Our restaurant customers want a self-driving robot that takes dishes from the kitchen to a chosen table and comes back.
Staff load it, guests unload it, and it works indoors in crowded aisles.

1. Volume: 3,000 a year.
2. Three open trays, each for 10 kg and at least 450 x 380 mm. Tray floors 300 to 1,050 mm above the ground, with 160 mm free above each. Sites must be able to change to four trays later, still for 30 kg in all.
3. At most 600 mm long, 600 mm wide and 1,400 mm high; at most 65 kg empty.
4. Travels at up to 1.2 m/s, turns on the spot, climbs 5 degrees fully loaded and creeps over 10 mm door sills.
5. Stops from 1.2 m/s within 0.75 m, fully loaded, on dry tile (friction 0.5).
6. Runs 14 hours on a charge, from 48 V, at a mean draw of 40 W.
7. Charges at 54.6 V and 3 A from our charger (three-pin GX12 plug) or our dock. The dock's two sprung tongues are 36 mm apart and meet contacts 28 to 32 mm above the floor. It must not drive off while plugged in.
8. Finds its way by the infrared labels on our customers' ceilings, and sees obstacles over at least 180 degrees ahead.
9. Stops when its front touches something near the floor. A 400 N knock there must not bend it.
10. An emergency stop 800 to 1,300 mm above the floor, which takes a 150 N slap and still works if one contact fails.
11. A person may rest 200 N on the middle of any tray's front or rear edge without tipping or bending anything.
12. Spills and daily wiping must not reach the electronics. No cables outside.
13. A technician can reach the electronics and change the battery without dismantling what carries the trays.

## Design

Positions are in mm: x forward, y to the left, z up, from the floor between the drive wheels.

**What the loads come to**

1. I aim at 52 kg empty. The pieces add up to about 55 kg, so I calculate with 55 kg, or 85 kg loaded.
2. On the ramp, with 2 % rolling drag, each drive wheel needs (85 × 9.81 × (sin 5° + 0.02)) × 0.0825 / 2 = 3.7 N m.
3. Sideways, the loaded robot tips at 834 N × 190 / 1,150 = 138 N on its head at the most. The uprights are therefore sized for 150 N.

**Wheels that all stay on the floor**

4. Two drive wheels stand at mid length, 380 apart, with four castors around them. With the drive axle 170 further back, the nose would swing at 434 from the turning centre, not 264.
5. The drive wheels need springs. On a rigid chassis, front castors on a 10 mm sill lift the body by 10 × 185 / 341 = 5.4 mm at the axle, and the drive wheels lose the floor.
6. Each drive wheel trails on a 20 mm steel arm, pivoted 126 ahead of the axle, with 10 mm of travel each way. A 120 N coil-over acts 95 mm from the pivot. It gives 120 × 95 / 126 = 90 N; with 4.3 kg unsprung, each wheel presses with about 135 N. The pair carries half the empty weight. More would leave too little on the castors, which keep the body upright.
7. The castors are sprung too, at 60 N/mm. Full payload, evenly spread, sinks them by 294 / (4 × 60) = 1.2 mm, so the dock contacts nominally stay in reach.

**Drive without gears**

8. I buy 6.5 inch hub motors, rated at 5 N m with a 15 N m peak, against the 3.7 N m needed. At 1.2 m/s they turn at 139 rpm. The torque is there without gears, so a gearmotor would only add parts and noise.
9. Two 6202 bearings, each good for over 3 kN static, share a wheel load of less than 400 N within the spring's travel, even at peak torque.
10. The axle's flat takes the torque: 15 N m / 5.1 mm = 2.9 kN. Two M6 screws press a steel bar on it with about 5 kN each.

**Two plates and two leaning uprights**

11. A 6 mm bottom plate carries castors, drives and battery. A 6 mm deck on four 25 mm posts carries boards and uprights. A welded frame would need machining after welding to true these seats; flat plates need only tapped holes.
12. Two side uprights hold each tray by both flanges and leave front and rear open. A single rear mast would close the rear and carry every tray as a cantilever.
13. The uprights lean back 10 degrees, which puts their feet over the front posts and the tops of their columns 36 behind the axle. Each holds a 60 x 21 aluminium extrusion. Its 8 mm web takes the tray threads and its hollow takes the cables.
14. Each extrusion stands on a bent 6 mm steel foot. At 150 N sideways, the foot's weakest section, across the screw holes next to its bend, sees 75 × 962 / 377 = 191 MPa, against 235. Two dowels set the lean.

**One tray for every height**

15. The lean shifts the column by 99 mm between the lowest and highest trays. Flange holes at 8 mm pitch let one tray piece sit within 7 mm of the middle at 358, 640 and 922. Spare holes at 546 and 734 allow four trays.
16. Three fitted M5 screws a side act as dowels. With 200 N on the lowest tray's rear edge, the worst screw carries 1.3 kN, or 1,320 / (5 × 3) = 88 MPa on the flange. The 3 mm floor sees 200 × 426 / 4 / 150 = 142 MPa if only a 100 mm strip works; 5052-H32 yields near 190.

**Touch, sight and stop**

17. Foam covers two switch strips on a 25 x 6 steel bar, held by three aluminium angles to the bottom plate. The moulded skirt steps over it and takes no load. At 400 N the bar sees 136 MPa between angles and 173 MPa at its free ends.
18. The laser scanner hangs under the deck behind a slot about 16 mm high that gives about 200 degrees. Two stereo cameras look out of the nose, and an infrared camera looks up from the head.
19. The stop button hangs under the head's rear overhang, at about 1,180. Its ribs bear on a steel fork of the screen bracket, which sees 150 × 131 / 225 = 87 MPa at its pillars, against 140 for DC01. Two closed contacts each open their own switch in the motor supply.

**Power and cables**

20. A 48 V, 15 Ah pack gives 720 / 40 = 18 hours. 12 Ah would give 14.4, with almost no reserve for ageing, and a 2 W floor camera alone would cut that to 576 / 42 = 13.7. The charger's plug bridges a third pin, which opens a drive switch in hardware.
21. Head power and the stop circuit climb the left column; camera and screen data climb the right one. Motor leads leave through the axles and rise through grommets in the deck.

**Shells that shed water**

22. The shells are injection moulded ABS, mostly 3 mm thick. Thermoforming can't form the screw bosses and lapped edges on the inner side. The base top's lip laps 4.4 mm over a tongue on the skirt, and foam seals close the mouths round the columns.

**Making**

- Plates, feet, brackets, battery pan and lid: laser cut, bent where needed, zinc plated. Bent pieces get their precise holes after bending.
- Arms: laser cut, then both seats reamed in one set-up, which fixes toe and camber.
- Columns: extruded, sawn, drilled in a jig.
- Trays: blanked in a die, flanged on a brake, rims brushed round for hands, anodised.
- Posts, pins and spacers: turned from bar.
- Windows, pads and seals: die cut.
- Tray screws: cold headed, with a plain shank.
- Bought: hub motors, castors, dampers, battery, sensors, computers, switches and all other fasteners.

**Assembly**

1. Fit the battery lid, drive units, castors, loudspeakers, posts, bumper and dock contacts to the bottom plate.
2. Equip the deck on the bench and bolt it to the posts.
3. Bolt on feet and columns, and pull the head cables.
4. Close the skirt halves and lower the base top over the columns.
5. Build the head, then fit inner panels, upright covers and trays.
6. Raise the battery in its pan from below; four screws hold it.

For service, the base top slides 250 up the columns once the lowest tray, the lower covers and its four screws from below are off.

**Check against the brief**

1. Volume: the processes suit 3,000 a year; not costed.
2. Trays: met. 515 x 426; floors at 358 to 922; least free height 190 with three trays, 183 with four.
3. Size and mass: met. About 534 x 529 x 1,256; 52 to 55 kg.
4. Speed, turning and ramp: met by calculation. Sills: probably missed on dry tile, to be tested. With a drive wheel on the edge I estimate a needed friction of 0.57, against 0.5. Wheels big enough won't fit under the deck, so I ask the buyer: may ramp strips be laid?
5. Stopping: to be tested. Braking unloads the trailing wheels to 135 / (1 + 0.5 × 110 / 126) = 94 N each. That gives 1.1 m/s² and 0.65 m, which leaves 0.1 / 1.2 = 0.08 s for the controller to react.
6. Running time: 18 hours by calculation, and still 14 when the pack has aged to 14 × 40 / 720 = 78 %; to be tested. With a 2 W floor camera a new pack leaves 720 / 14 − 42 = 9 W for power-off brakes, so once their draw is known the pack may have to grow again.
7. Charging: met, except that the contacts' height isn't certain yet. They are 36 apart and 31.5 high when empty, or 30.3 evenly loaded. With all 30 kg on the rear halves of the trays the tail tilts down too, and they sink by 1.2 + 294 × 148 × 231 / (240 × 170²) = 2.7, to 28.8. That leaves 0.5 at the top and 0.8 at the bottom for tolerances and wear of castors, springs and plate. These have to be added up, and the dock pillars shortened or shimmed to suit each robot if they come to more. The pads are therefore 3.5 thick; at 5 they would end below 28. Ballast will lower them a little more, so the height has to be checked again with it. The skirt's rear hem, at 42, stays above 39 under that load, clear of the dock's tongues; at 30 it would run into them.
8. Sight: met, about 200 degrees. Label reading: to be tested.
9. Front touch: to be tested. The strips close after 2 mm, but the last 37 mm of foam on each side has no strip behind it. There the foam narrows by about 8 mm toward the rear, so what the robot drives straight into meets the strips first. In a tight turn these ends, like the sides, can touch unnoticed, so the controller turns slowly near people. The 400 N knock is met, at 173 MPa against 235.
10. Stop: met for height and separate contacts, and the fork bears the slap. But the slap also pushes the robot forward and up, with 150 × (1,205 × sin 25° + 345 × cos 25°) = 123 N m about the front castors, against 42 that hold it down when empty. A push held that hard would topple it. How far a short slap tips it has to be worked out, and the steadier base laid out for that or the button turned.
11. Leaning: met. The worst tipping moment is 200 × 109 = 22 N m. With the centre of mass near the axle, about 270 × 155 = 42 N m holds it down.
12. Cables: met. Spills: to be tested.
13. Service: met, but there is no hatch, and the robot must be raised for both jobs.

**Weak spots**

- A forward push of about 270 × 156 / 1,170 = 36 N on the empty robot's head lifts the rear castors. It needs a longer castor base and low ballast; how much has to be worked out within 600 mm, 65 kg and the stopping distance. At 95 kg loaded, ballast alone would stretch the stop to 1.2² × 95 / (2 × 94) = 0.73 m, so the drive springs must press harder in proportion.
- The controller limits starts, and slows down on ramps and wet floors. Down 5 degrees only 1.1 − 9.81 × sin 5° = 0.25 m/s² of braking is left, so there it drives at 0.5 m/s at most and stops within 0.5² / (2 × 0.25) = 0.5 m.
- There is no power-off brake and no sensor for a drop in the floor. It must get both: power-off brakes on the drive wheels, with a hand release so that it can be pushed aside, and a depth camera that sees the floor well over 0.65 m ahead. On a 5 degree ramp each brake must hold 85 × 9.81 × sin 5° × 0.0825 / 2 = 3.0 N m. Where brakes, release and camera fit has to be worked out.
- At a slant to a wall, a tray corner can touch before the bumper. The foam can't absorb a crash at full speed. Near people the controller slows it to 0.3 m/s, which costs time. From there it still takes 0.3² / (2 × 1.1) = 0.04 m to stop, more than the foam gives, so whether a touch can hurt has to be tested. If it can, the robot must go slower still.

**It can still topple, roll off or run into guests**

The model that follows doesn't have the steadier base, the brakes or the floor camera yet. They hold up its release, and so do the test of its speed near people and the buyer's answer on ramp strips.

design.py (build123d, millimetres) builds the pieces and their assembly, and ends with product, the parts list, where each made piece names the folder of its shop programs. Its other words: bodies: what moves as one, the first standing still; joins: how the copies of a body hold; joints: a tree, each at 0 in the pose drawn; stops: copies that meet at the end of a range; loops: pins that close a linkage; rolls: how it runs on the floor; springs: their two ends; order: each copy with the way it comes from, and how far; show: about six seconds of the product at work; along: threaded on before the wire is fixed; carries: the load of its use; yearly: how many are made in a year; spec: the ratings, loads, sizes and flows of such a product; drives: what moves each axis; tools: tool points with their payload; harnesses: wires and cables with their ends, holds and runs, cut to length. Part 1 of 3:

FILE: design.py
"""Three-tray restaurant serving robot. x forward, y to its left, z up; the origin is on the floor between the drive wheels."""

import math
from functools import cache

from build123d import *


# ---------------------------------------------------------------- skin
WALL = 3  # of most moulded shells
SEAM = 0.6  # gap between two shells
LAP, LIP, LAP_PLAY = 5, 1.5, 0.3  # lapped seams: overlap, outer lip, play behind it
DRAFT = math.tan(math.radians(1))
LEAN = 10  # uprights, degrees rearward
SLOPE = math.tan(math.radians(LEAN))
SIDES = (1, -1)  # left, right
ON_BASE, HANGING = (Align.CENTER, Align.CENTER, Align.MIN), (Align.CENTER, Align.CENTER, Align.MAX)

# Half plan of the base at its belt, and the rows (z, tail x, nose x, half width) that it is stretched to
PLAN = [(251, 0), (244, 90), (227, 160), (205, 204), (169, 238), (115, 255), (30, 261), (-60, 258), (-135, 248), (-196, 225), (-234, 178), (-249, 100), (-254, 0)]
HULL = [(8, -234, 235, 234), (58, -246, 245, 250), (108, -252, 250.5, 258.5), (158, -254, 252, 261), (218, -252.5, 250.5, 259.7), (278, -251, 249, 258), (338, -249.5, 247.5, 256.3)]
# Side outlines, as corners (x, z, radius)
WAVE = [(-300, 157), (-135, 157, 330), (50, 253, 130), (150, 250, 130), (212, 211, 100), (300, 134)]  # between skirt and base top
SHOULDER = [(-300, 205), (-165, 215, 450), (52, 291, 40), (54, 348), (164, 348), (177, 276, 70), (222, 225, 150), (300, 154)]
FOOT_Z, SPLIT_Z, NECK_Z = 320, 714, 1088  # seams of an upright
INNER_Y = 213  # inner faces of the uprights
SCOOP = [(-190, 240), (-100, 242), (-10, 249), (70, 255), (140, 252), (195, 238), (245, 215)]  # hollow between the uprights' feet: x, floor
SCOOP_SECTION = [(211.3, 1.45), (210, 1), (207.6, 0.72), (198.5, 0.42), (174, 0.19), (130, 0.06), (70, 0.01), (0, 0)]  # y, share of the height from floor to seam
DOME = [(-238, 120, 204), (-228, 155, 229), (-208, 180, 250), (-172, 200, 268), (-110, 212, 281), (-30, 214, 287), (50, 205, 285), (115, 185, 275), (165, 160, 258), (205, 130, 231)]  # x, half width, crown
DOME_SECTION = [(1, 0), (0.95, 0.42), (0.78, 0.76), (0.44, 0.95), (0, 1)]  # shares of half width and height
DOME_FOOT = 188
UPRIGHT = {FOOT_Z: (52, 169, 256, 236), 352: (54, 162.5, 255.5, 236.5), 385: (51, 156, 255, 237), 460: (39, 142, 254, 237), 520: (27.7, 131.1, 253.3, 237), 590: (14.4, 118.5, 252.5, 237), 660: (1.2, 105.8, 251.6, 237), SPLIT_Z: (-9, 96, 251, 237), NECK_Z: (-74, 30, 249, 237)}  # z: rear x, front x, outer y behind and in front
CREASE_R = 7
ROOF_Z, ROOF_R = 1114, 24  # underside of the head between the uprights
HEAD = [(45, 235, 1249), (-20, 247, 1255), (-90, 250, 1256), (-180, 243, 1253), (-270, 222, 1245)]  # x, half width, crown
HEAD_SECTION = [(1, 185), (0.994, 135), (0.982, 85), (0.948, 50), (0.86, 26), (0.68, 13), (0.36, 3.5), (0, 0)]  # share of the half width, depth under the crown
NAPE = [(-66, 1058), (-84, 1128, 120), (-160, 1199, 260), (-243, 1227, 16), (-247.5, 1239.5), (-248, 1280)]  # underside of the overhang
DISC_X, DISC_Z, DISC_D = 95, 137, 156
DISC_T, DISC_R, DISH_D, DISH_DEEP, DISH_BLEND = 3.5, 2, 120, 1, 7  # its height over the skirt and rounded edge; the dish inside its rim
SCAN_Z, SLOT_H, SLOT_X = 159, 16, 137  # scanner slot, open from SLOT_X forward
BUMPER_X, BUMPER_Z, BUMPER_T = 113, (19, 47), 22
BUMPER_RAMP = 34
HEM_Z = 18
HEM = [(-300, 42), (-62, 42, 60), (-32, 37, 60), (32, 37, 40), (76, HEM_Z, 40), (BUMPER_X - SEAM, HEM_Z, 1), (BUMPER_X - SEAM, BUMPER_Z[1] + SEAM, 1), (300, BUMPER_Z[1] + SEAM)]  # skirt's lower edge, which clears the dock's tongues and steps over the bumper
STRIP_X, STRIP_H, STRIP_T = 150, 14, 15  # switch strip inside the bumper
SKIRT_RIBS, TOP_RIBS, RIB_T = (-96, -45, 6), (-178, -125, -72, -18), 1.8  # x
SEAM_LAPS = [(1, 51, 148), (-1, 45, 143)]  # nose and tail: from z to z
SKIRT_RIB = [(45, 1), (70, 7), (100, 7), (130, 7), (160, 1)]  # z, height over the wall
DISC_SCREWS, DISC_SEAT = [(50, 137), (95, 199), (130, 105)], 240  # from inside the skirt
STRIP_Z, STRIP_LEAD_Y, STRIP_LEAD_HOLE, STRIP_SLEEVE = sum(BUMPER_Z) / 2, 38, 6, 7  # its lead leaves through the bumper bar in a moulded sleeve
FACE = [(207, 1126, 22), (207, 1221, 48), (0, 1245, 1200)]  # half of the black face: y, z, radius
FACE_T, FACE_SUNK = 1.5, 1.2  # face panel and windows
SCREEN_Z, SCREEN = 1181, (154, 86)  # 7 inch
EYE_X, EYE_Y, EYE_Z, EYE_TILT, EYE_SPLAY = 214, 36, 205, 35, 45  # foot, lean and outward turn of the two camera walls in the nose
EYE_WINDOW, EYE_RECESS = (40, 19), [(0, 21), (120, 34)]  # the recess's floor: distance from the wall, half width
EYE_BROW, EYE_FLARE = 21, 0.1  # height of the leaning wall; slope of the other walls
SKY_X, SKY_D = -95, 50  # ceiling camera's window
STOP_X, STOP_Z, STOP_TILT = -189, 1205, 25  # seat of the stop button
UNDER_WALL = 2.5  # head underside and switch housing
HOUSING_X, HOUSING_Z, HOUSING = -266, 164, (88, 36)  # switch housing in the tail

# ---------------------------------------------------------------- trays and uprights
TRAY_L, TRAY_W, TRAY_T, PAD_T = 515, 2 * INNER_Y, 3, 2  # bent 0 to 0.3 under its width; the flanges lie on the inner panels, metal on metal
TRAY_FLANGE = [(-195, -4), (180, -4), (180, 17, 4), (135, 33, 40), (-60, 33, 40), (-195, 17, 4)]  # x, z, radius
TRAY_NOTCH = (42, 62, 40)  # half width at its root and mouth, depth
PAD_RIM = 8  # of bare tray round the pad
HOLE_PITCH, HOLE_X, HOLE_ROWS, HOLE_COUNT = 8, -4, (16, 25), 14  # rows in the flanges
TRAYS = {358: 13, 640: 6, 922: 0}  # height of the tray's floor: the hole of the upper row that centres it over the base
SPARE_LEVELS = (546, 734)  # for four trays
TRAY_SET_BACK = 8  # of the tray screws, behind the column's middle
FITTED_HOLE, FITTED_SHANK, TRAY_SCREW_L = 5.1, 4, 13  # the tray screws' plain shanks dowel the flange to the column
PANEL_T = 2
PANEL_SCREWS = [(-19, 1076), (19, 622)]  # ahead of the column's middle, z
COVER_SCREWS = [(a, z) for z in (340, 503, 699, 863, 1050) for a in (-38, 41)] + [(41, 723)]  # all clear of the flanges at every level
COLUMN_W, COLUMN_T, COLUMN_SIDE, COLUMN_WALL, COLUMN_WEB = 60, 21, 4, 2.5, 8  # extrusion
COLUMN_Y, COLUMN_Z, COLUMN_BEHIND = INNER_Y + PANEL_T, (228, 1162), 53

# ---------------------------------------------------------------- frame
CLEAR = {3: 3.4, 4: 4.5, 5: 5.5, 6: 6.6, 8: 9}  # clearance holes
LOOSE = {2.9: 3.6, 4.2: 5, 4.8: 5.5}  # for the screws of the shells
PLATE_Z, PLATE_T, DECK_Z, DECK_T = 80, 6, 182, 6
PLATE_TOP, DECK_TOP = PLATE_Z + PLATE_T, DECK_Z + DECK_T
PLATE_PLAN = [(224, 31, 3), (235, 31, 4), (235, 50, 5), (211, 50, 3), (211, 82, 8), (202, 94, 8), (202, 178, 20), (150, 226, 8), (90, 226, 4), (90, 134, 5), (18, 134, 3), (18, 88, 10), (-18, 88, 10), (-18, 134, 3), (-88, 134, 5), (-88, 232, 4), (-170, 228, 30), (-214, 180, 30), (-214, 92, 3), (-238, 92, 5)]
DECK_PLAN = [(238, 34, 4), (221, 34, 3), (221, 144, 20), (178, 220, 10), (-172, 228, 25), (-226, 160, 40), (-234, 52, 3), (-222, 52, 2), (-222, 46, 2), (-230, 46), (-230, 27), (-222, 27, 3)]
POST_D, POSTS = 25, [(x, s * 188) for s in SIDES for x in (122, -122)]
FOOT_X, FOOT_W, FOOT_T, FOOT_H, FOOT_SLOT = POSTS[0][0], 100, 6, 97, 24
FOOT_SCREWS = [(a, b) for a in (-34, 34) for b in (-27, -47)]  # from the middle of the foot's back
BOLT_ACCESS, COLUMN_BOLTS = 11, [(a, h) for a in (-17, 17) for h in (62, 87)]
DOWEL_D, DOWEL_PRESS, DOWEL_SLIP, DOWELS = 5, 4.98, 5.03, [(a, 75) for a in (-22, 22)]  # they set the column's lean; reamed holes in foot and column
DOWEL_SLOT = 1.5  # the column's front hole is so much longer toward the rear one, and takes up the error of their pitch
TOP_SCREWS = [(x, s * y) for s in SIDES for x, y in ((211, 108), (-152, 214))]
LEDGES, LEDGE_T = [(-120, 220), (-226, 82), (226, 40)], 2.2  # skirt ledges, screwed under the plate
LEDGE_WASHER, BROW_WASHER = 1, 0.8
BROW_LEDGE = (230, 26)  # holds the strip over the scanner slot to the deck
HEM_SCREW = (92, 226, 29)  # the screw that shows under the disc
HANGER_SCREWS = [(106, 208), (138, 208)]
BAR_PLAN, BAR_T, BAR_H = [(241, 86, 380), (208, 178, 60), (160, 226, 60), (115, 237)], 6, 25  # half of the bumper bar's outer face
STAY_LEG, STAY_T, STAY_W = 50, 10, 30  # three angles hold it to the bottom plate
STAY_BOLTS, BAR_SCREWS = (-21, -41), [(s * 7.5, -42) for s in SIDES]  # from a stay's heel: x; y, z
BATTERY, BATTERY_X, BATTERY_Z = (250, 96, 74), -30, 38
FOAM, FOAM_T, FOAM_PITCH = (10, 70), 8, 110  # strips over the pack and at its ends
BOX_L, BOX_W, BOX_T, BOX_END_Z, LID_L = BATTERY[0] + 2 * (FOAM_T - 1), BATTERY[1] + 2, 1.5, 100, 160  # length and width inside
BOX_SCREWS, LID_SCREWS = ([(BATTERY_X + a * x, s * 62) for s in SIDES for a in SIDES] for x in (100, 65))
BATTERY_SOCKET = (14 - BATTERY[0] / 2, -22, BATTERY[2] + 3)  # on top, inside the base
SPEAKERS, SPEAKER_PITCH = [(180, s * 42) for s in SIDES], 42
DOCK_X, DOCK_Z, DOCK_T, DOCK_CONTACT_Y, DOCK_POST_Y = -216, 35, 5, 18, 44
SCANNER_X, SCANNER_PITCH = 190, 56
EYE_W, EYE_DEEP, EYE_PITCH, EYE_T = 42, 19, 20, 2  # stereo camera and its bracket
GROMMET_D, GROMMETS = 25, [(-201, 42), (-201, -42), (42, 100), (42, -100), (33, 0)]
DECK_TIES = {"head rear": (-70, 170, 0), "head front": (30, 170, 0), "ceiling": (FOOT_X - 11, -138, 90), "screen": (FOOT_X + 11, -138, 90), "left stereo": (165, 128, 0), "right stereo": (165, -128, 0), "computer": (-25, -48.5, 0), "scanner": (105, 0, 0), "sound": (105, 26, 0), "bumper": (105, -26, 0)}  # x, y, heading
PLATE_TIES, BEAM_TIES = {"bumper": (176, 0, 0)}, {"ceiling": (-54, -130, 90), "screen": (-22, -130, 90)}
SHELF_TIES = {"ceiling": (-112, -64, 90)}
PLATE_GROMMETS = DOCK_HOLE, NOSE_HOLE = (DOCK_X + 32, 0), (145, 0)
PILLAR_H, LEAD_PILLARS = 40, [(x, s * y) for x, y in ((42, 80), (-181, 42)) for s in SIDES]  # the leads of motors, battery and dock are tied to them
STANDOFF_H, BOARD_T, BOARD_EDGE, BOARD_HOLE = 8, 1.6, 5, 3.2
POWER_BOARD, DRIVER_BOARD, CONTROL_BOARD, COMPUTER, HEAD_BOARD = (90, 150), (100, 98), (70, 80), (102, 146), (54, 76)
PHASE_PLUG, PHASE_PEGS, PEG_HOLE = (39, 9), (2.3, 16), 3  # the driver's Mega-Fit header; offset and pitch of its pegs
POWER_AT, DRIVER_AT, CONTROL_AT, COMPUTER_AT, HEAD_BOARD_AT = (-135, 0), [(-27, s * 106) for s in SIDES], (-25, 0), (104, 0), (-40, 128)
BEAM_Z, BEAM_T, BEAM_X = 1122, 4, (-72, -4)
BEAM_BOLTS = [(a, 1150) for a in (-16, 16)]
BEAM_SCREWS = [(-40, s * 180) for s in SIDES]  # hold the head's underside
HEAD_PILLAR = (-24, 192)  # the head's power lead is tied to it
NAPE_SCREWS, NAPE_SEAT = [(-165, s * 150) for s in SIDES], 1211
SHELF_Z, SHELF_T, SHELF_END, SHELF_W = 1219, 3, -148, 160  # screen bracket
FORK_END, FORK_GAP, FORK_TIP = -204, 28, 24  # the shelf runs on as a fork round the stop button
STOP_RIB_Y, STOP_RIB_X, STOP_RIB_T = (17, 34), (-202, -176), 1.4  # ribs of the head's underside, which bear on the fork from below
SHELF_FEET, SHELF_PILLARS = ([(x, s * 62) for s in SIDES] for x in (-38, -58))  # the pillars tie the shelf down to the crossbeam
SHELF_PILLAR_H = SHELF_Z - BEAM_Z - BEAM_T - SHELF_T
SHELF_SCREWS = [(x, s * 68) for s in SIDES for x in (-92, -136)]  # hold the head shell
SCREEN_DEEP, SCREEN_PITCH, SKY_PITCH = 28, (100, 50), 34

# ---------------------------------------------------------------- running gear
# The body stands on four sprung castors under the bottom plate. Each drive wheel trails on an arm, which a coil-over presses down:
# 120 N at a lever of 0.76 and the unsprung weight make 135 N a wheel, together half the empty robot's weight, and driving torque adds to it.
WHEEL_D, WHEEL_W, TRACK = 165, 45, 380
AXLE_Z, AXLE_D, AXLE_FLAT, AXLE_END, AXLE_PLAY = WHEEL_D / 2, 15, 5.5, 136, 0.03
ARM_Y, ARM_T, ARM_SWING = 138, 20, 4.6  # the swing is 10 up and down at the drive wheel
PIVOT, PIVOT_D = (126, 110), 16
HUB_T, HUB_D, HUB_R = 18, 26, 16  # the arm's spot-faced hub, and the arm round it
CLAMP_PITCH, CLAMP_L, CLAMP_H, CLAMP_GAP = 30, 44, 12, 0.5
CLAMP_Z = AXLE_Z - AXLE_FLAT
SOLE_Z = CLAMP_Z + CLAMP_GAP  # the arm's milled underside, out of which the axle's flat stands
BRACKET_Y, BRACKET_T, BRACKET_END = 133, 5, PIVOT[0] + 17
BRACKET_SCREWS = [(-36, 95), (40, 95), (84, 104), (128, 100)]
BUFFER_X, BUFFER_H = -105, 15
SHOCK_LOW, SHOCK_L, SHOCK_ANGLE, SHOCK_Y, SHOCK_EYE = (-80, 126), 100, 23, 114, 12
SHOCK_HIGH = (SHOCK_LOW[0] + SHOCK_L * math.cos(math.radians(SHOCK_ANGLE)), SHOCK_LOW[1] + SHOCK_L * math.sin(math.radians(SHOCK_ANGLE)))
SPRING_D, SPRING_WIRE, SPRING_COILS, SPRING_FREE, SPRING_FITTED = 26, 3.2, 9, 80, 68  # 10 N/mm; it keeps the slotted seat locked with the damper right out
SEAT_T, SEAT_RECESS, SEAT_COLLAR_D = 4, 1, 14  # slotted seat on the damper's rod
FRONT_CASTOR, REAR_CASTOR = (171, 100), (-170, 140)
CASTORS = [(x, s * y) for s in SIDES for x, y in (FRONT_CASTOR, REAR_CASTOR)]
CASTOR_D, CASTOR_TRAIL, CASTOR_PITCH, CASTOR_PLATE, CASTOR_PLATE_T = 63, 15, 48, 60, 2.5
CASTOR_AXLE, CASTOR_BODY, CASTOR_TRAVEL = CASTOR_D / 2 - PLATE_Z, 16, (-1, 5)  # the axle, as it stands under the empty robot, slides in the body
CASTOR_SPRING_D, CASTOR_SPRING_L, CASTOR_SEAT = 12.5, 24, 8  # the spring sits so high above the axle

# ---------------------------------------------------------------- small pieces
HOUSING_DEEP, HOUSING_PITCH, SWITCH_Y, SOCKET_Y = 22, 69, 12, -15
COLUMN_L = round((COLUMN_Z[1] - COLUMN_Z[0]) / math.cos(math.radians(LEAN)))
POST_L, POST_THREAD = DECK_Z - PLATE_TOP, 20
PIN_JOURNAL = HUB_T + 2.4  # two flanges of 1, and 0.4 of float
PIN_STUD, PIN_COLLAR_D, PIN_COLLAR, PIN_THREAD = 22, 25, ARM_Y - BRACKET_Y + (ARM_T - PIN_JOURNAL) / 2, 16
PIN_STUD_D, PIN_WASHER = 12, 2
SPACER_D, SPACER_BORE, EYE_PIN_D, EYE_PIN_L, EYE_WASHER = 16, 6.5, 10, SHOCK_EYE + 0.4, 1.6
LONG_SPACER, SHORT_SPACER = ARM_Y - SHOCK_Y - SHOCK_EYE / 2 - 0.2, BRACKET_Y - BRACKET_T - SHOCK_Y - SHOCK_EYE / 2 - 0.2
CONTACT_D, CONTACT_T, CONTACT_STUD, CONTACT_WASHER, CONTACT_NUT, RING_T = 20, 3.5, 18, 1, 4.7, 0.8
CONTACT_NECK, CONTACT_FLATS, NECK_H, NECK_PLAY = 11, 7, DOCK_T - 0.5, 0.2  # two flats key a contact in the block
RING_Z = DOCK_Z + DOCK_T + CONTACT_WASHER + CONTACT_NUT
COMPUTER_PORTS = {"left stereo": (18, 1), "right stereo": (-12, -1), "ceiling": (8, -1), "screen": (28, -1)}  # x on the board, side
HEADER_X, COMPUTER_HEADERS = -44, {"power": -50, "serial": -25, "scanner": 0, "sound": 25}  # y on its rear edge
HOUSING_RIM, HANGER_T = 15, 4
LID_Z = BATTERY_Z + BATTERY[2] + 0.75 * FOAM_T  # squeezes the strips by a quarter, with about 90 N
SEAL_T, SEAL_PLAN = 4, [(55, 211.2, 1), (167, 211.2, 1), (167, 232, 4), (136, 246.5, 100), (95, 252, 150), (55, 254.5, 4)]  # fills the mouth of a foot
SEAL_Z, SEAL_OVERSIZE = FOOT_Z + SEAM / 2 - SEAL_T, 0.7  # the mouth squeezes its rim by a quarter
LINER_T, LINER_L, LINER_RIM = 1.4, 6, 2  # in the ends of the columns
BRACKET_PINS = {PIN_STUD_D + 0.1: PIVOT, 6.1: SHOCK_HIGH}  # drilled hole: place
BUSH_D, ARM_THREAD, RUN_OUT = 18, 16, 3  # RUN_OUT: drilled past a blind thread
STOP_TAGS = (7, 8)
STOP_HOLE = (16.2, 1.7, 17.9)  # IEC 60947-5-1 panel hole: diameter, width of the keyway, size over the keyway
SWITCH_HOLE = (20.2, 2.2, 21)  # round rocker, likewise
SOCKET_HOLE, SOCKET_PINS = (12.2, 11.2), 5.4  # GX12: diameter and across the flats; circle of its three pins
SCREEN_DATA, SCREEN_POWER, SKY_SOCKET = (-62, -22, -19), (62, -18, -19), (-10, -23, 7)  # mouths of their sockets
BUSH_BORE = PIVOT_D + 0.14  # as sold; pressing it in closes it by 0.07
PIN_PLAY, BUSH_PRESS, PIN_RELIEF, CONTACT_RELIEF = 0.04, 0.06, 9.4, 3.8


# ---------------------------------------------------------------- helpers
def shifted(corners, inset):
    """The corners of an anticlockwise outline, moved inward."""
    out = []
    for a, b, c in zip(corners[-1:] + corners, corners, corners[1:] + corners):
        u, v = (Vector(*b[:2]) - Vector(*a[:2])).normalized(), (Vector(*c[:2]) - Vector(*b[:2])).normalized()
        p = Vector(*b[:2]) + Vector(-u.Y - v.Y, u.X + v.X) * inset / (1 + u.dot(v))
        out.append((p.X, p.Y, max(b[2] - math.copysign(1, u.cross(v).Z) * inset, 0) if len(b) > 2 and b[2] else 0))
    return out


def outline(corners, inset=0):
    """A face through corners (u, v) or (u, v, radius)."""
    corners, turns = shifted(list(corners), inset), []
    for a, b, c in zip(corners[-1:] + corners, corners, corners[1:] + corners):
        p = Vector(*b[:2])
        u, v = (Vector(*a[:2]) - p).normalized(), (Vector(*c[:2]) - p).normalized()
        half = math.radians(u.get_angle(v)) / 2
        turns.append([p + u * b[2] / math.tan(half), p + (u + v).normalized() * b[2] * (1 / math.sin(half) - 1), p + v * b[2] / math.tan(half)] if b[2] else [p])
    arcs = [Edge.make_three_point_arc(*t) for t in turns if len(t) > 1]
    lines = [Edge.make_line(s[-1], t[0]) for s, t in zip(turns, turns[1:] + turns) if (s[-1] - t[0]).length > 1e-6]
    face = Face(Wire(arcs + lines))
    return face if face.normal_at().Z > 0 else -face


def both_sides(half, axis=0):
    """A half outline, followed by its mirror image."""
    return [*half, *(tuple(-v if k == axis else v for k, v in enumerate(c)) for c in half[::-1] if c[axis])]


def along_x(face, x0=-400, x1=400):
    """A face drawn in (y, z), extruded from x0 to x1."""
    return Solid.extrude(Plane.YZ.offset(x0) * face, (x1 - x0, 0, 0))


def along_y(face, y0=-400, y1=400):
    """A face drawn in (x, z), extruded from y0 to y1."""
    return Solid.extrude(Plane.XZ.offset(-y0) * face, (0, y1 - y0, 0))


def block(x0, x1, y0, y1, z0, z1):
    return Solid.make_box(abs(x1 - x0), abs(y1 - y0), abs(z1 - z0), Plane((min(x0, x1), min(y0, y1), min(z0, z1))))


def rod(d, start, end, d_end=None):
    """A cylinder or cone from one point to another."""
    way = Vector(end) - Vector(start)
    plane = Plane(start, z_dir=way)
    return Solid.make_cone(d / 2, d_end / 2, way.length, plane) if d_end else Solid.make_cylinder(d / 2, way.length, plane)


def keyed_hole(d, key, over):
    """A panel hole with its keyway toward +x."""
    with BuildSketch(mode=Mode.PRIVATE) as hole:
        Circle(d / 2)
        Rectangle(over - d / 2, key, align=(Align.MIN, Align.CENTER))
    return hole.sketch


def flatted(d, flats):
    """A circle with two flats that face along y."""
    with BuildSketch(mode=Mode.PRIVATE) as shape:
        Circle(d / 2)
        Rectangle(2 * d, flats, mode=Mode.INTERSECT)
    return shape.sketch


def arch(points, steps=None):
    """A smooth curve through points, closed by a line."""
    return Wire([Edge.make_spline([Vector(p) for p in points], parameters=steps or list(range(len(points)))), Edge.make_line(points[-1], points[0])])


# ---------------------------------------------------------------- outer bodies
@cache
def hull(inset=0):
    """The side wall of the base, from the hem to the feet of the uprights."""
    nose, tail, half = PLAN[0][0], PLAN[-1][0], max(y for _, y in PLAN)
    ring = both_sides(PLAN, axis=1)
    steps = [0]
    for a, b in zip(ring, ring[1:] + ring):
        steps.append(steps[-1] + math.dist(a, b))
    rings = [[Vector(x0 + inset + (x - tail) / (nose - tail) * (x1 - x0 - 2 * inset), y / half * (w - inset), z) for x, y in ring] for z, x0, x1, w in HULL]
    return Solid.make_loft([Wire([Edge.make_spline(r, periodic=True, parameters=steps)]) for r in rings])


def under(line, inset=0, floor=0):
    """All that lies below a side outline."""
    return along_y(outline([(line[0][0], floor), (line[-1][0], floor), *line[::-1]], inset))


def gateway(inset=0):
    """The top of the opening between the uprights."""
    return along_x(outline(both_sides([(INNER_Y, NECK_Z - 50), (INNER_Y - (ROOF_Z - NECK_Z + 50) * DRAFT, ROOF_Z, ROOF_R)]), -inset))


@cache
def scoop(inset=0):
    """The hollow between the feet of the uprights, which runs out in the nose."""
    sections = []
    for x, floor in SCOOP:
        low = floor - inset
        sections.append(arch([(x, y * (1 + 0.77 * inset / INNER_Y), low + (FOOT_Z - low) * v) for y, v in both_sides(SCOOP_SECTION)]))
    return Solid.make_loft(sections)


@cache
def dome(inset=0):
    """The swelling over the electronics."""
    sections = []
    for k, (x, w, top) in enumerate(DOME):
        a, b = DOME[max(k - 1, 0)], DOME[min(k + 1, len(DOME) - 1)]
        rise = math.atan2(b[2] - a[2], b[0] - a[0])
        x, w, top, foot = x + inset * math.sin(rise), w - inset, top - inset * math.cos(rise), DOME_FOOT - inset
        sections.append(arch([(x, w * u, foot + (top - foot) * v) for u, v in both_sides(DOME_SECTION)]))
    return Solid.make_loft(sections)


def creases(body, low, high):
    """Edges between a body's lofted wall and its other faces, within two heights."""
    wall = [e for f in body.faces().filter_by(GeomType.BSPLINE) for e in f.edges()]
    rest = [e for f in body.faces() if f.geom_type != GeomType.BSPLINE for e in f.edges()]
    return [e for e in wall if e in rest and low < e.center().Z < high]


@cache
def base_body(inset=0):
    """The base above its belt: shoulders, the feet of the uprights, nose and dome."""
    body = (hull(inset) & under(SHOULDER, inset, 130 - 3 * inset)).solid()
    body = body.fillet(CREASE_R - inset, creases(body, 150, HULL[-1][0] - 1))
    hollowed = (body - scoop(inset)).solid()
    if not inset:
        hollowed = hollowed.fillet(4, [e for e in new_edges(body, scoop(), combined=hollowed) if e.center().Z < HULL[-1][0] - 1])
    whole = (hollowed + dome(inset)).solid()
    return whole if inset else whole.fillet(10, new_edges(hollowed, dome(), combined=whole))


def front_x(z):
    """The front face of uprights and head."""
    return UPRIGHT[NECK_Z][1] - (z - NECK_Z) * SLOPE


def column_x(z):
    """The middle of a column."""
    return front_x(z) - COLUMN_BEHIND


@cache
def head_hull(inset=0):
    sections = []
    for x, w, top in HEAD:
        points = [Vector(x, u * (w - inset), top - inset - d * (1 - inset / HEAD_SECTION[0][1])) for u, d in both_sides(HEAD_SECTION)]
        steps = [0]
        for a, b in zip(both_sides(HEAD_SECTION), both_sides(HEAD_SECTION)[1:]):
            steps.append(steps[-1] + math.hypot((a[0] - b[0]) * HEAD[2][1], a[1] - b[1]))
        sections.append(arch(points, steps))
    return Solid.make_loft(sections)


def over_nape(inset=0):
    """All that lies ahead of and above the underside of the overhang."""
    return along_y(outline([(200, NAPE[0][1]), (200, NAPE[-1][1]), *NAPE[::-1]], inset))


def behind_face(depth):
    """All that lies deeper than this behind the front face of the head."""
    return along_y(outline([(-350, 950), (front_x(950), 950), (front_x(1350), 1350), (-350, 1350)], depth))


@cache
def head_body(inset=0):
    """The head's crown, cheeks and brow, running on behind the nape."""
    body = (head_hull(inset) & behind_face(inset)).solid()
    return body.fillet(CREASE_R + 1 - inset, [e for e in creases(body, NECK_Z, 1300) if e.center().X > -50])


def upright_section(z, inset, at):
    """The outline of an upright's cover at one of the heights in UPRIGHT, drawn at height at."""
    x0, x1, y0, y1 = UPRIGHT[z]
    x0, x1, y0, y1, inner = x0 + inset, x1 - inset, y0 - inset, y1 - 0.7 * inset, INNER_Y - inset
    a, b, c, d = (Vector(*p, at) for p in ((x0, inner), (x0 + (y0 - inner) * DRAFT * min(1 + (z - FOOT_Z) / 30, 6), y0), (x1 - (y1 - inner) * DRAFT, y1), (x1, inner)))
    face = Face(Wire([Edge.make_line(a, b), Edge.make_three_point_arc(b, (b + c) / 2 + Vector(0, (UPRIGHT[z][2] - UPRIGHT[z][3]) / 4), c), Edge.make_line(c, d), Edge.make_line(d, a)]))
    return face.fillet_2d(CREASE_R - inset, [v for v in face.vertices() if v.Y > INNER_Y + 1]).outer_wire()


def upright_body(z0, z1, inset=0):
    past = 1 if inset else -SEAM / 2
    return Solid.make_loft([upright_section(z, inset, z - past * (z == z0) + past * (z == z1)) for z in UPRIGHT if z0 <= z <= z1])


def leaning(x, z, angle):
    """A plane on the centre line that faces forward and leans back by angle; its own x runs to the left."""
    return Plane((x, 0, z), x_dir=(0, 1, 0), z_dir=(math.cos(math.radians(angle)), 0, math.sin(math.radians(angle))))


FACE_PLANE = leaning(front_x(SCREEN_Z), SCREEN_Z, LEAN)
EYES = [Pos(EYE_X, s * EYE_Y) * Rot(0, 0, s * EYE_SPLAY) for s in SIDES]
EYE_PLANE = Plane(leaning(0, EYE_Z, EYE_TILT).location * Pos(0, 12))  # a camera's wall, before it is moved to one of the EYES
EYE_WALLS = [Plane(eye * EYE_PLANE.location) for eye in EYES]
STOP_PLANE = leaning(STOP_X, STOP_Z, -90 - STOP_TILT)
HOUSING_PLANE = leaning(HOUSING_X, HOUSING_Z, 180)


# ---------------------------------------------------------------- moulded shells
def scanner_slot():
    """Wider at the centre line, for draft."""
    half = [(0, SCAN_Z - SLOT_H / 2 - 1.4), (290, SCAN_Z - SLOT_H / 2 + 1.4), (290, SCAN_Z + SLOT_H / 2 - 1.4), (0, SCAN_Z + SLOT_H / 2 + 1.4)]
    return along_x(outline(half), SLOT_X)


def housing_opening():
    return along_x(outline(both_sides([(HOUSING[0] / 2 + 1.2, HOUSING_Z - HOUSING[1] / 2 - 1), (HOUSING[0] / 2 + 0.6, HOUSING_Z + HOUSING[1] / 2 + 1)])), -300, -235)


def on_wall(x, z, way=(0, 1, 0)):
    """Where a line from the centre plane meets the inner face of the base's wall."""
    return max((p for p, _ in hull(WALL).find_intersection_points(Axis((x, SEAM / 2, z), way))), key=Vector(way).dot)


def wave_z(x):
    return max(p.Z for p, _ in under(WAVE).find_intersection_points(Axis((x, 0, 0), (0, 0, 1))))


def skirt_ribs():
    """They stand on the wall, thinner at their crests, and run out at both ends."""
    ribs = []
    for x in SKIRT_RIBS:
        levels = [Pos(on_wall(x, z)) * outline(both_sides([(RIB_T / 2 - 0.2, -high), (RIB_T / 2, WALL / 2)])).outer_wire() for z, high in SKIRT_RIB]
        ribs.append(Solid.make_loft(levels, ruled=True))
    return ribs


def seam_lap(way, z0, z1):
    """A tapered tongue on the left half's edge, at the nose or the tail."""
    wall, sections = [on_wall(0, z0 + (z1 - z0) * k / 6, (way, 0, 0)) for k in range(7)], []
    for y, thinner in ((0, 0.05), (-LAP, 0.14)):
        outer, inner = ([p + (way * t, y, 0) for p in wall] for t in (WALL - LIP - LAP_PLAY - thinner, thinner))
        sections.append(Wire([Edge.make_spline(outer), Edge.make_line(outer[-1], inner[-1]), Edge.make_spline(inner[::-1]), Edge.make_line(inner[0], outer[0])]))
    return Solid.make_loft(sections, ruled=True)


@cache
def skirt_half(side):
    """Drawn on the left. Its tongue stands up inside the base top's lip; at nose and tail the left half laps inside the right."""
    x, y, z = HEM_SCREW
    with BuildPart() as inside:
        ledges = [(a, b, PLATE_Z, 4, 36, math.copysign(10, a) * (b < 150)) for a, b in LEDGES] + [(*BROW_LEDGE, DECK_Z, 3, 15, 2.5)]
        for a, b, top, d, width, outward in ledges:  # slotted, under the bottom plate and the deck
            with BuildSketch(Plane.XZ.offset(8 - b)):
                with Locations((a + outward, top - LEDGE_T / 2)):
                    Rectangle(width, LEDGE_T - 0.26)
            extrude(amount=-160, taper=-0.55)
            with BuildSketch(Plane.XY.offset(top + 1)):
                with Locations((a, b - 6)):
                    SlotCenterToCenter(12, CLEAR[d], rotation=90)
            extrude(amount=-5, mode=Mode.SUBTRACT)
        add([rod(12, (a, DISC_SEAT - 2, b), (a, 270, b), 13.2) for a, b in DISC_SCREWS] + [rod(13, (x, y, z), (x, 270, z), 14.6)])
        add(hull(WALL / 3), mode=Mode.INTERSECT)
    half, hem = block(-290, 290, SEAM / 2, 290, 0, 300), under(HEM, floor=-10)
    with BuildPart() as skirt:
        add((under(WAVE) - hem) & half)
        add(hull(), mode=Mode.INTERSECT)
        add((under(WAVE, -LAP) - hem) & half & hull(LIP + LAP_PLAY))
        if side < 0:
            add(hull(LIP) & block(-290, 290, -20, LAP + SEAM / 2, 0, 300), mode=Mode.SUBTRACT)
        add(hull(WALL), mode=Mode.SUBTRACT)
        add([inside.part, *skirt_ribs()])
        add([scanner_slot(), housing_opening()], mode=Mode.SUBTRACT)
        add([rod(7.6, (a, DISC_SEAT, b), (a, 270, b), 8.8) for a, b in DISC_SCREWS] + [rod(8.6, (x, y + 2.2, z), (x, 270, z), 10.2)], mode=Mode.SUBTRACT)
        add([rod(CLEAR[3], (a, 220, b), (a, 270, b)) for a, b in DISC_SCREWS] + [rod(CLEAR[4], (x, 220, z), (x, 270, z))], mode=Mode.SUBTRACT)
        if side > 0:
            add([seam_lap(*lap) for lap in SEAM_LAPS])
    return skirt.part


def mirrored(piece):
    with BuildPart() as right:
        add(piece)
        mirror(about=Plane.XZ, mode=Mode.REPLACE)
    return right.part


def make_skirt_left():
    return skirt_half(1)


def make_skirt_right():
    return mirrored(skirt_half(-1))


@cache
def make_disc_left():
    with BuildPart() as disc:
        add(rod(DISC_D + 1.5, (DISC_X, 220, DISC_Z), (DISC_X, 280, DISC_Z), DISC_D - 1.5))
        add(hull(-0.3), mode=Mode.SUBTRACT)
        add(hull(-DISC_T), mode=Mode.INTERSECT)
        add(rod(DISH_D - 2, (DISC_X, 220, DISC_Z), (DISC_X, 280, DISC_Z), DISH_D + 2) - hull(DISH_DEEP - DISC_T), mode=Mode.SUBTRACT)
        rim = lambda: next(face for face in disc.faces() if face.inner_wires())
        chamfer(rim().inner_wires()[0].edges(), DISH_BLEND, 0.9 * DISH_DEEP, reference=rim())
        fillet(rim().outer_wire().edges(), DISC_R)
        add([rod(6, (a, DISC_SEAT, b), (a, 270, b), 6.6) & hull(-1) for a, b in DISC_SCREWS])  # bosses
        add([scanner_slot(), *(rod(2.4, (a, DISC_SEAT, b), (a, DISC_SEAT + 9, b), 2.2) for a, b in DISC_SCREWS)], mode=Mode.SUBTRACT)
    return disc.part


def make_disc_right():
    return mirrored(make_disc_left())


def bar_plan(inset=0):
    """All that lies behind the bumper bar's outer face, which runs on past the bar's ends."""
    knee, end = (Vector(*p[:2]) for p in BAR_PLAN[-2:])
    return outline(both_sides([*BAR_PLAN[:-1], tuple(end * 2 - knee)[:2]], axis=1), inset)


def behind_bar(height, inset=0):
    return Solid.extrude(Pos(0, 0, STRIP_Z - height / 2) * bar_plan(inset), (0, 0, height))


@cache
def make_bumper_left():
    """Skinned foam, bonded to the bumper bar over the switch strip, to which it passes a touch. It parts where the skirt does"""
    with BuildPart() as bumper:
        add(hull(-BUMPER_T) & block(BUMPER_X, 300, SEAM / 2, 300, *BUMPER_Z))
        fillet([e for e in creases(bumper.part, 0, 100) if e.length > 100], 6)
        end = bumper.part.bounding_box().max.Y
        with BuildSketch():
            Polygon((BUMPER_X - 1, end - 16), (BUMPER_X + BUMPER_RAMP, end - 7), (BUMPER_X + BUMPER_RAMP, end + 5), (BUMPER_X - 1, end + 5), align=None)
        extrude(amount=BUMPER_Z[1] + 1, mode=Mode.SUBTRACT)
        add(behind_bar(2 * BAR_H), mode=Mode.SUBTRACT)
        add(behind_bar(STRIP_H, -STRIP_T) & block(STRIP_X - 2, 300, -300, 300, *BUMPER_Z), mode=Mode.SUBTRACT)  # groove for the switch strip
    return bumper.part


def make_bumper_right():
    return mirrored(make_bumper_left())


def eye_recesses(inset=0):
    """The flared recesses in the nose that the two stereo cameras look out of; above its window a wall stands up."""
    (_, root), (reach, mouth) = EYE_RECESS
    tilt, levels = math.radians(EYE_TILT), []
    brow = EYE_BROW - inset * math.tan(tilt / 2)
    for h in (-inset, brow, 3 * EYE_BROW):
        x, flare = -inset / math.cos(tilt) - min(h, brow) * math.tan(tilt) - max(h - brow, 0) * EYE_FLARE, h * EYE_FLARE + inset
        levels.append(Pos(0, 0, EYE_Z + h) * outline(both_sides([(x, root + flare), (x + reach, mouth + flare)], axis=1)).outer_wire())
    return [eye * Solid.make_loft(levels, ruled=True) for eye in EYES]


def top_ribs():
    """They brace the base top's side walls, and reach down behind the skirt, whose tongue they hold against a kick."""
    ribs = []
    for x in TOP_RIBS:
        rim = wave_z(x)
        wall = min(on_wall(x + a, rim + h).Y for a in (-1, 1) for h in (-4, LAP))
        levels = [Pos(x, wall - inward + 15, rim + h) * Wire.make_rect(t, 30) for h, inward, t in ((-4, 4, RIB_T - 0.4), (70, 9, RIB_T + 1))]
        rib = Solid.make_loft(levels, ruled=True) - along_x(outline([(wall - LAP_PLAY - 0.6, rim - 5), (300, rim - 5), (300, rim + LAP + 2), (wall - LAP_PLAY, rim + LAP + 2)]))
        ribs += [rib, rib.mirror(Plane.XZ)]
    return ribs


def make_base_top():
    """Its lip sheds spills over the skirt's tongue. With the lowest tray and the lower covers off, it slides 250 up the uprights and bares the boards."""
    with BuildPart() as top:
        add(base_body() - eye_recesses())
        bosses = [rod(9.6, (x, y, DECK_TOP), (x, y, 260), 11) - rod(4, (x, y, DECK_TOP), (x, y, 260), 2.7) for x, y in TOP_SCREWS] + top_ribs()
        add([under(WAVE, -SEAM) - eye_recesses(2 * WALL) - bosses, block(-300, 300, -300, 300, FOOT_Z - SEAM / 2, 400)], mode=Mode.SUBTRACT)
        add((under(WAVE, -LAP - SEAM, 120) & hull(LIP)) - eye_recesses(2 * WALL) - bosses, mode=Mode.SUBTRACT)
        add(base_body(WALL) - eye_recesses(WALL) - bosses, mode=Mode.SUBTRACT)
        add(housing_opening(), mode=Mode.SUBTRACT)
        with BuildSketch(Plane.XY.offset(EYE_Z - 1)):  # openings behind the cameras' windows
            with Locations([eye * Pos(EYE_PLANE.origin.X - 0.5, 0) for eye in EYES]):
                RectangleRounded(7.5, EYE_PITCH + 11, 3)
        extrude(amount=30, mode=Mode.SUBTRACT)
    return top.part


def housing_body(inset=0):
    with BuildPart() as body:
        with BuildSketch(Plane.XY.offset(-inset)):
            RectangleRounded(HOUSING[0] - 4 - 1.7 * inset, HOUSING[1] - 4 - 1.7 * inset, 6 - inset)
        with BuildSketch(Plane.XY.offset(-HOUSING_RIM)):
            RectangleRounded(HOUSING[0] - 2 * inset, HOUSING[1] - 2 * inset, 3.5 - inset)
        loft()
    return body.part


def make_switch_housing():
    with BuildPart() as housing:
        add(housing_body())
        fillet(housing.edges().group_by(Axis.Z)[-1], 2.5)
        add(housing_body(UNDER_WALL), mode=Mode.SUBTRACT)
        for a in (-HOUSING_PITCH / 2, HOUSING_PITCH / 2):
            add(rod(6.4, (a, 0, -1.5), (a, 0, -HOUSING_DEEP), 6))
            add(rod(2.2, (a, 0, 10 - HOUSING_DEEP), (a, 0, -HOUSING_DEEP), 2.4), mode=Mode.SUBTRACT)
        for a, hole in ((SWITCH_Y, keyed_hole(*SWITCH_HOLE)), (SOCKET_Y, flatted(*SOCKET_HOLE))):  # round rocker and GX12 socket
            extrude(Pos(a, 0) * hole, -2 * UNDER_WALL, mode=Mode.SUBTRACT)
    return housing.part


def upright_cover(z0, z1):
    spots = [(column_x(z) + a, z) for a, z in COVER_SCREWS if z0 < z < z1]
    bosses = [rod(6, (x, COLUMN_Y, z), (x, 260, z), 6.8) - rod(2.5, (x, COLUMN_Y, z), (x, COLUMN_Y + 26, z), 2.1) for x, z in spots]
    with BuildPart() as cover:
        add(upright_body(z0, z1))
        add(upright_body(z0, z1, WALL) - bosses, mode=Mode.SUBTRACT)
    return cover.part


@cache
def make_lower_cover_left():
    return upright_cover(FOOT_Z, SPLIT_Z)


def make_lower_cover_right():
    return mirrored(make_lower_cover_left())


@cache
def make_upper_cover_left():
    return upright_cover(SPLIT_Z, NECK_Z)


def make_upper_cover_right():
    return mirrored(make_upper_cover_left())


def face_recess():
    """Seat of the face panel, and the opening for the screen."""
    w, h = SCREEN[0] / 2 + 2, SCREEN[1] / 2 + 2
    return [along_x(outline(both_sides(FACE), -0.4), -20, 150) - behind_face(FACE_SUNK), block(-20, 150, -w, w, SCREEN_Z - h, SCREEN_Z + h) - behind_face(WALL + 2)]


def make_head_shell():
    crown = HEAD[2][2]
    feet = [(x, y, SHELF_Z + SHELF_T) for x, y in SHELF_SCREWS] + [(x, y, NAPE_SEAT) for x, y in NAPE_SCREWS]
    bosses = [rod(8, (x, y, z), (x, y, 1270), 9) - rod(3.4, (x, y, z), (x, y, 1270), 2.5) for x, y, z in feet]
    with BuildPart() as shell:
        add(head_body() & (over_nape() - block(-300, 300, -300, 300, 1000, NECK_Z + SEAM / 2)))
        add(head_body(WALL) - bosses, mode=Mode.SUBTRACT)
        add([gateway(), *face_recess()], mode=Mode.SUBTRACT)
        with Locations((SKY_X, 0, crown)):
            CounterBoreHole(SKY_D / 2 - 4, SKY_D / 2 + 0.3, FACE_T, depth=10)
    return shell.part


def underside_body(inset=0):
    """All that lies above the head's underside, with the stop button's pad and the screw wells."""
    wells = [rod(9 + 1.6 * inset, (x, y, NAPE_SEAT - UNDER_WALL + inset), (x, y, 1170), 10.4 + 1.6 * inset) for x, y in NAPE_SCREWS]
    pad = rod(32 - inset, STOP_PLANE.offset(-inset).origin, STOP_PLANE.offset(-10).origin, 56 - 3.4 * inset)
    return (over_nape(inset) - gateway(inset) - wells + pad).solid()


def stop_ribs():
    """A box of ribs on each side of the stop button takes a slap straight into the screen bracket"""
    (x0, x1), (y0, y1) = STOP_RIB_X, STOP_RIB_Y
    with BuildPart(mode=Mode.PRIVATE) as ribs:
        for grow, taper, mode in ((STOP_RIB_T, -0.7, Mode.ADD), (-STOP_RIB_T, 0.7, Mode.SUBTRACT)):
            with BuildSketch(Plane(((x0 + x1) / 2, 0, SHELF_Z))):
                with GridLocations(0, y0 + y1, 1, 2):
                    RectangleRounded(x1 - x0 + grow, y1 - y0 + grow, 2 + grow / 2)
            extrude(amount=25, dir=(0, 0, -1), taper=taper, mode=mode)
        add(underside_body(UNDER_WALL / 2), mode=Mode.INTERSECT)
    return ribs.part


def make_head_underside():
    with BuildPart() as underside:
        add(underside_body() - underside_body(UNDER_WALL))
        add(behind_face(WALL + SEAM) & block(-300, 300, -300, 300, NECK_Z + SEAM / 2, 1270), mode=Mode.INTERSECT)
        add(head_body(WALL + 0.4), mode=Mode.INTERSECT)
        for x, y in BEAM_SCREWS:  # sunk seats that bear on the crossbeam
            add(rod(14, (x, y, ROOF_Z + 1), (x, y, BEAM_Z), 13.4))
            add([rod(9.4, (x, y, ROOF_Z), (x, y, BEAM_Z - UNDER_WALL), 9), rod(LOOSE[4.2], (x, y, ROOF_Z), (x, y, BEAM_Z))], mode=Mode.SUBTRACT)
        add([rod(LOOSE[4.2], (x, y, 1170), (x, y, NAPE_SEAT + 1)) for x, y in NAPE_SCREWS], mode=Mode.SUBTRACT)
        add(stop_ribs())
        extrude(STOP_PLANE.location * Rot(0, 0, 90) * keyed_hole(*STOP_HOLE), 5, both=True, mode=Mode.SUBTRACT)
    return underside.part


# ---------------------------------------------------------------- die-cut sheet
def make_face_panel():
    with BuildPart() as panel:
        with BuildSketch():
            add(outline(both_sides([(y, (z - SCREEN_Z) / math.cos(math.radians(LEAN)), r) for y, z, r in FACE])))
            RectangleRounded(*SCREEN, 1, mode=Mode.SUBTRACT)
        extrude(amount=FACE_T)
    return panel.part


def make_nose_window():
    with BuildPart() as window:
        with BuildSketch():
            RectangleRounded(*EYE_WINDOW, 5)
        extrude(amount=FACE_T)
    return window.part


def make_ceiling_window():
    with BuildPart() as window:
        with BuildSketch():
            Circle(SKY_D / 2)
        extrude(amount=FACE_T)
    return window.part


def make_foot_seal():
    """Closed-cell foam, bedded round the column in sealant; what runs down an upright leaves over it, through the seam."""
    with BuildPart() as seal:
        with BuildSketch():
            add(outline(SEAL_PLAN, -SEAL_OVERSIZE))
            with Locations((column_x(SEAL_Z + SEAL_T / 2), COLUMN_Y + COLUMN_T / 2)):
                RectangleRounded(COLUMN_W, COLUMN_T - 0.6, 2, mode=Mode.SUBTRACT)
        extrude(amount=SEAL_T)
    return seal.part


def tray_plan(inset=0):
    root, mouth, deep = TRAY_NOTCH
    x, y = TRAY_L / 2, TRAY_W / 2 - 2 * TRAY_T
    return outline(both_sides([(x - deep, root, 12), (x, mouth, 18), (x, y, 70), (-x, y, 45)], axis=1), inset)


def make_tray_pad():
    with BuildPart() as pad:
        extrude(tray_plan(PAD_RIM), PAD_T)
    return pad.part


# ---------------------------------------------------------------- sheet metal
def folded(path, t):
    """Section of a sheet that lies to the left of a path; the inner radius of each bend is t (1.5 t in plate)."""
    r = t if t < 4 else 1.5 * t
    points = [Vector(p) for p in path]
    ways = [(b - a).normalized() for a, b in zip(points, points[1:])]
    near, far = [], []
    for p, u, v in zip(points, ways[:1] + ways, ways + ways[-1:]):
        q, turn = p + Vector(-u.Y - v.Y, u.X + v.X) * t / (1 + u.dot(v)), round(u.cross(v).Z, 6)
        near.append((p.X, p.Y, turn and r + t * (turn > 0)))
        far.append((q.X, q.Y, turn and r + t * (turn < 0)))
    return outline(near + far[::-1])


def grid(centre, a, b):
    """The four corners of a hole pattern."""
    return [(centre[0] + i * a / 2, centre[1] + j * b / 2) for i in SIDES for j in SIDES]


def board_holes(centre, size):
    """A hole at each corner; the long power board has two more."""
    a, b = size[0] - 2 * BOARD_EDGE, size[1] - 2 * BOARD_EDGE
    return grid(centre, a, b) + (grid(centre, a, 0)[::2] if size == POWER_BOARD else [])


def tie_slots(ties, width):
    """Pairs of slots that leave a bridge for a cable tie."""
    with BuildSketch(mode=Mode.PRIVATE) as slots:
        with Locations([Location((x, y), heading) for x, y, heading in ties.values()]):
            with GridLocations(0, width + 6, 1, 2):
                SlotOverall(14, width)
    return slots.sketch

def stay_places():
    """The heel of each bumper stay, under the plate and behind the middle of a flat of the bar; x points outward."""
    flats = [edge for edge in bar_plan(BAR_T).edges().filter_by(GeomType.LINE).sort_by(Axis.Y) if edge.length > STAY_W and edge.center().X > STRIP_X]
    return [Location((flat.center().X, flat.center().Y, PLATE_Z), -math.degrees(math.atan((flat % 0).X / (flat % 0).Y))) for flat in flats]


def strip_lead(side):
    """Where a switch strip's lead enters the bumper bar."""
    return max((p for p, _ in behind_bar(BAR_H).find_intersection_points(Axis((0, side * STRIP_LEAD_Y, STRIP_Z), (1, 0, 0)))), key=lambda p: p.X)


def tray_screws(level):
    """The triangle of screws that holds one side of a tray: x, z."""
    x = column_x(level + HOLE_ROWS[1]) - TRAY_SET_BACK
    return [(x, level + HOLE_ROWS[1]), *((x + s * 1.5 * HOLE_PITCH, level + HOLE_ROWS[0]) for s in SIDES)]


DECK_STANDOFFS = [p for at, size in ((POWER_AT, POWER_BOARD), *((a, DRIVER_BOARD) for a in DRIVER_AT), (CONTROL_AT, CONTROL_BOARD), (COMPUTER_AT, COMPUTER)) for p in board_holes(at, size)]
BUFFERS = [(BUFFER_X, s * (ARM_Y + ARM_T / 2)) for s in SIDES]
DOCK_POSTS, DOCK_CONTACTS = ([(DOCK_X, s * y) for s in SIDES] for y in (DOCK_POST_Y, DOCK_CONTACT_Y))
CASTOR_SCREWS = [p for c in CASTORS for p in grid(c, CASTOR_PITCH, CASTOR_PITCH)]
SPEAKER_SCREWS = [p for c in SPEAKERS for p in grid(c, SPEAKER_PITCH, SPEAKER_PITCH)]
SCANNER_SCREWS = grid((SCANNER_X, 0), SCANNER_PITCH, SCANNER_PITCH)
EYE_FOOT = (EYES[0].inverse() * Pos(SCANNER_SCREWS[0])).position  # a camera bracket shares one of its two screws with the scanner
EYE_SCREWS = both_sides([tuple((EYES[0] * Pos(EYE_FOOT.X, -EYE_FOOT.Y)).position)[:2]], 1)
TRAY_FIXINGS = [p for level in (*TRAYS, *SPARE_LEVELS) for p in tray_screws(level)]
STAYS = stay_places()
STAY_SCREWS = [tuple((stay * Pos(x, 0)).position)[:2] for stay in STAYS for x in STAY_BOLTS]
BAR_TAPS = [stay * Pos(0, y, z) * Rot(0, -90, 0) for stay in STAYS for y, z in BAR_SCREWS]  # M5, on the bar's inner face, with z inward
# Tapped holes, by thread
PLATE_TAPS = {6: CASTOR_SCREWS + both_sides(BRACKET_SCREWS, 1) + BUFFERS + STAY_SCREWS, 4: BOX_SCREWS + LID_SCREWS + both_sides(LEDGES + HANGER_SCREWS, 1) + DOCK_POSTS, 3: SPEAKER_SCREWS}
DECK_TAPS = {6: both_sides([(FOOT_X + a, COLUMN_Y + b) for a, b in FOOT_SCREWS], 1) + BUFFERS, 4: LEAD_PILLARS, 3: DECK_STANDOFFS + EYE_SCREWS + both_sides([BROW_LEDGE], 1)}
BEAM_TAPS = {4: BEAM_SCREWS + SHELF_FEET + [HEAD_PILLAR], 3: board_holes(HEAD_BOARD_AT, HEAD_BOARD)}
COLUMN_TAPS = {5: TRAY_FIXINGS + [(column_x(z) + a, z) for a, z in PANEL_SCREWS + BEAM_BOLTS]}


def make_tray():
    y = TRAY_W / 2
    with BuildPart() as tray:
        extrude(Plane.YZ * folded([(-y, 40), (-y, -TRAY_T), (y, -TRAY_T), (y, 40)], TRAY_T), TRAY_L, both=True)
        with BuildSketch(Plane.XZ):
            add(outline(TRAY_FLANGE))
            upper = [(HOLE_X + k * HOLE_PITCH, HOLE_ROWS[1]) for k in range(HOLE_COUNT)]
            lower = [(HOLE_X + (k - 1.5) * HOLE_PITCH, HOLE_ROWS[0]) for k in range(HOLE_COUNT + 3)]
            with Locations(upper + lower):
                Circle(FITTED_HOLE / 2, mode=Mode.SUBTRACT)
        extrude(amount=TRAY_W, both=True, mode=Mode.INTERSECT)
        extrude(tray_plan(), -TRAY_T)
    return tray.part


@cache
def make_inner_panel_left():
    edge = [(x0 + WALL + 1.5, x1 - WALL - 0.9, min(max(z, FOOT_Z + SEAM), NECK_Z - SEAM)) for z, (x0, x1, _, _) in UPRIGHT.items()]
    with BuildPart() as panel:
        with BuildSketch(Plane.XZ.offset(-COLUMN_Y)):
            Polygon([(x1, z) for _, x1, z in edge] + [(x0, z) for x0, _, z in edge[::-1]], align=None)
            for d, spots in ((LOOSE[2.9], COVER_SCREWS), (CLEAR[5], PANEL_SCREWS)):
                with Locations([(column_x(z) + a, z) for a, z in spots]):
                    Circle(d / 2, mode=Mode.SUBTRACT)
            with Locations(TRAY_FIXINGS):
                Circle(CLEAR[5] / 2, mode=Mode.SUBTRACT)
        extrude(amount=PANEL_T)
    return panel.part


def make_inner_panel_right():
    return mirrored(make_inner_panel_left())


def make_bottom_plate():
    with BuildPart() as plate:
        with BuildSketch():
            add(outline(both_sides(PLATE_PLAN, axis=1)))
            with Locations((BATTERY_X, 0)):
                RectangleRounded(BOX_L + 2 * BOX_T + 2, BOX_W + 4, 3, mode=Mode.SUBTRACT)
            add(tie_slots(PLATE_TIES, PLATE_T), mode=Mode.SUBTRACT)
            # Sound holes, grommets, driver access to the base top, posts
            for d, spots in ((44, SPEAKERS), (GROMMET_D, PLATE_GROMMETS), (12, TOP_SCREWS[1::2]), (CLEAR[8], POSTS), *PLATE_TAPS.items()):
                with Locations(spots):
                    Circle(d / 2, mode=Mode.SUBTRACT)
        extrude(amount=PLATE_T)
    return plate.part


def make_deck():
    tab_x, tab_z = HOUSING_X + HOUSING_DEEP, HOUSING_Z - DECK_Z
    with BuildPart() as deck:
        with BuildSketch():
            add(outline(both_sides(DECK_PLAN, axis=1)))
            add(tie_slots(DECK_TIES, DECK_T), mode=Mode.SUBTRACT)
            for d, spots in ((GROMMET_D, GROMMETS), (CLEAR[8], POSTS), (LOOSE[4.8], TOP_SCREWS), (CLEAR[3], SCANNER_SCREWS), *DECK_TAPS.items()):
                with Locations(spots):
                    Circle(d / 2, mode=Mode.SUBTRACT)
        extrude(amount=DECK_T)
        for s in SIDES:  # two tabs carry the switch housing
            add(along_y(folded([(-225, DECK_T), (tab_x, DECK_T), (tab_x, tab_z - 10)], DECK_T), s * DECK_PLAN[-1][1], s * DECK_PLAN[-3][1]))
            with Locations(Plane((tab_x, s * HOUSING_PITCH / 2, tab_z), z_dir=(1, 0, 0))):
                Hole(CLEAR[3] / 2, DECK_T + 1)
    return deck.part


def make_column_foot():
    """Its back, y = 0, lies on the column. Cables pass the slot."""
    with BuildPart() as foot:
        extrude(Plane.YZ * folded([(-58, 0), (0, 0), (0, FOOT_H)], FOOT_T), FOOT_W / 2, both=True)
        with BuildSketch(Plane.XZ):
            add(outline(both_sides([(FOOT_W / 2, -1), (FOOT_W / 2, 45, 20), (28, FOOT_H, 6)])))
            RectangleRounded(FOOT_SLOT, 100, 10, mode=Mode.SUBTRACT)
            for d, spots in ((6, COLUMN_BOLTS), (DOWEL_PRESS, DOWELS)):
                with Locations(spots):
                    Circle(d / 2, mode=Mode.SUBTRACT)
        extrude(amount=70, both=True, mode=Mode.INTERSECT)
        with Locations(FOOT_SCREWS):
            Hole(CLEAR[6] / 2)
    return foot.part


@cache
def make_drive_bracket_left():
    with BuildPart() as bracket:
        extrude(Plane.YZ * folded([(85, PLATE_TOP), (BRACKET_Y, PLATE_TOP), (BRACKET_Y, DECK_Z)], BRACKET_T), 2 * BRACKET_END, both=True)
        with BuildSketch(Plane.XZ):
            add(outline([(-52, 80), (-20, 80), (-20, 124, 15), (20, 124, 15), (20, 80), (BRACKET_END, 80), (BRACKET_END, 124, 12), (24, 179, 12), (-2, 179, 12), (-52, 125, 20)]))
            for d, spot in BRACKET_PINS.items():
                with Locations(spot):
                    Circle(d / 2, mode=Mode.SUBTRACT)
        extrude(amount=-200, mode=Mode.INTERSECT)
        with Locations([(x, y, PLATE_TOP) for x, y in BRACKET_SCREWS]):
            Hole(CLEAR[6] / 2, 10)
    return bracket.part


def make_drive_bracket_right():
    return mirrored(make_drive_bracket_left())
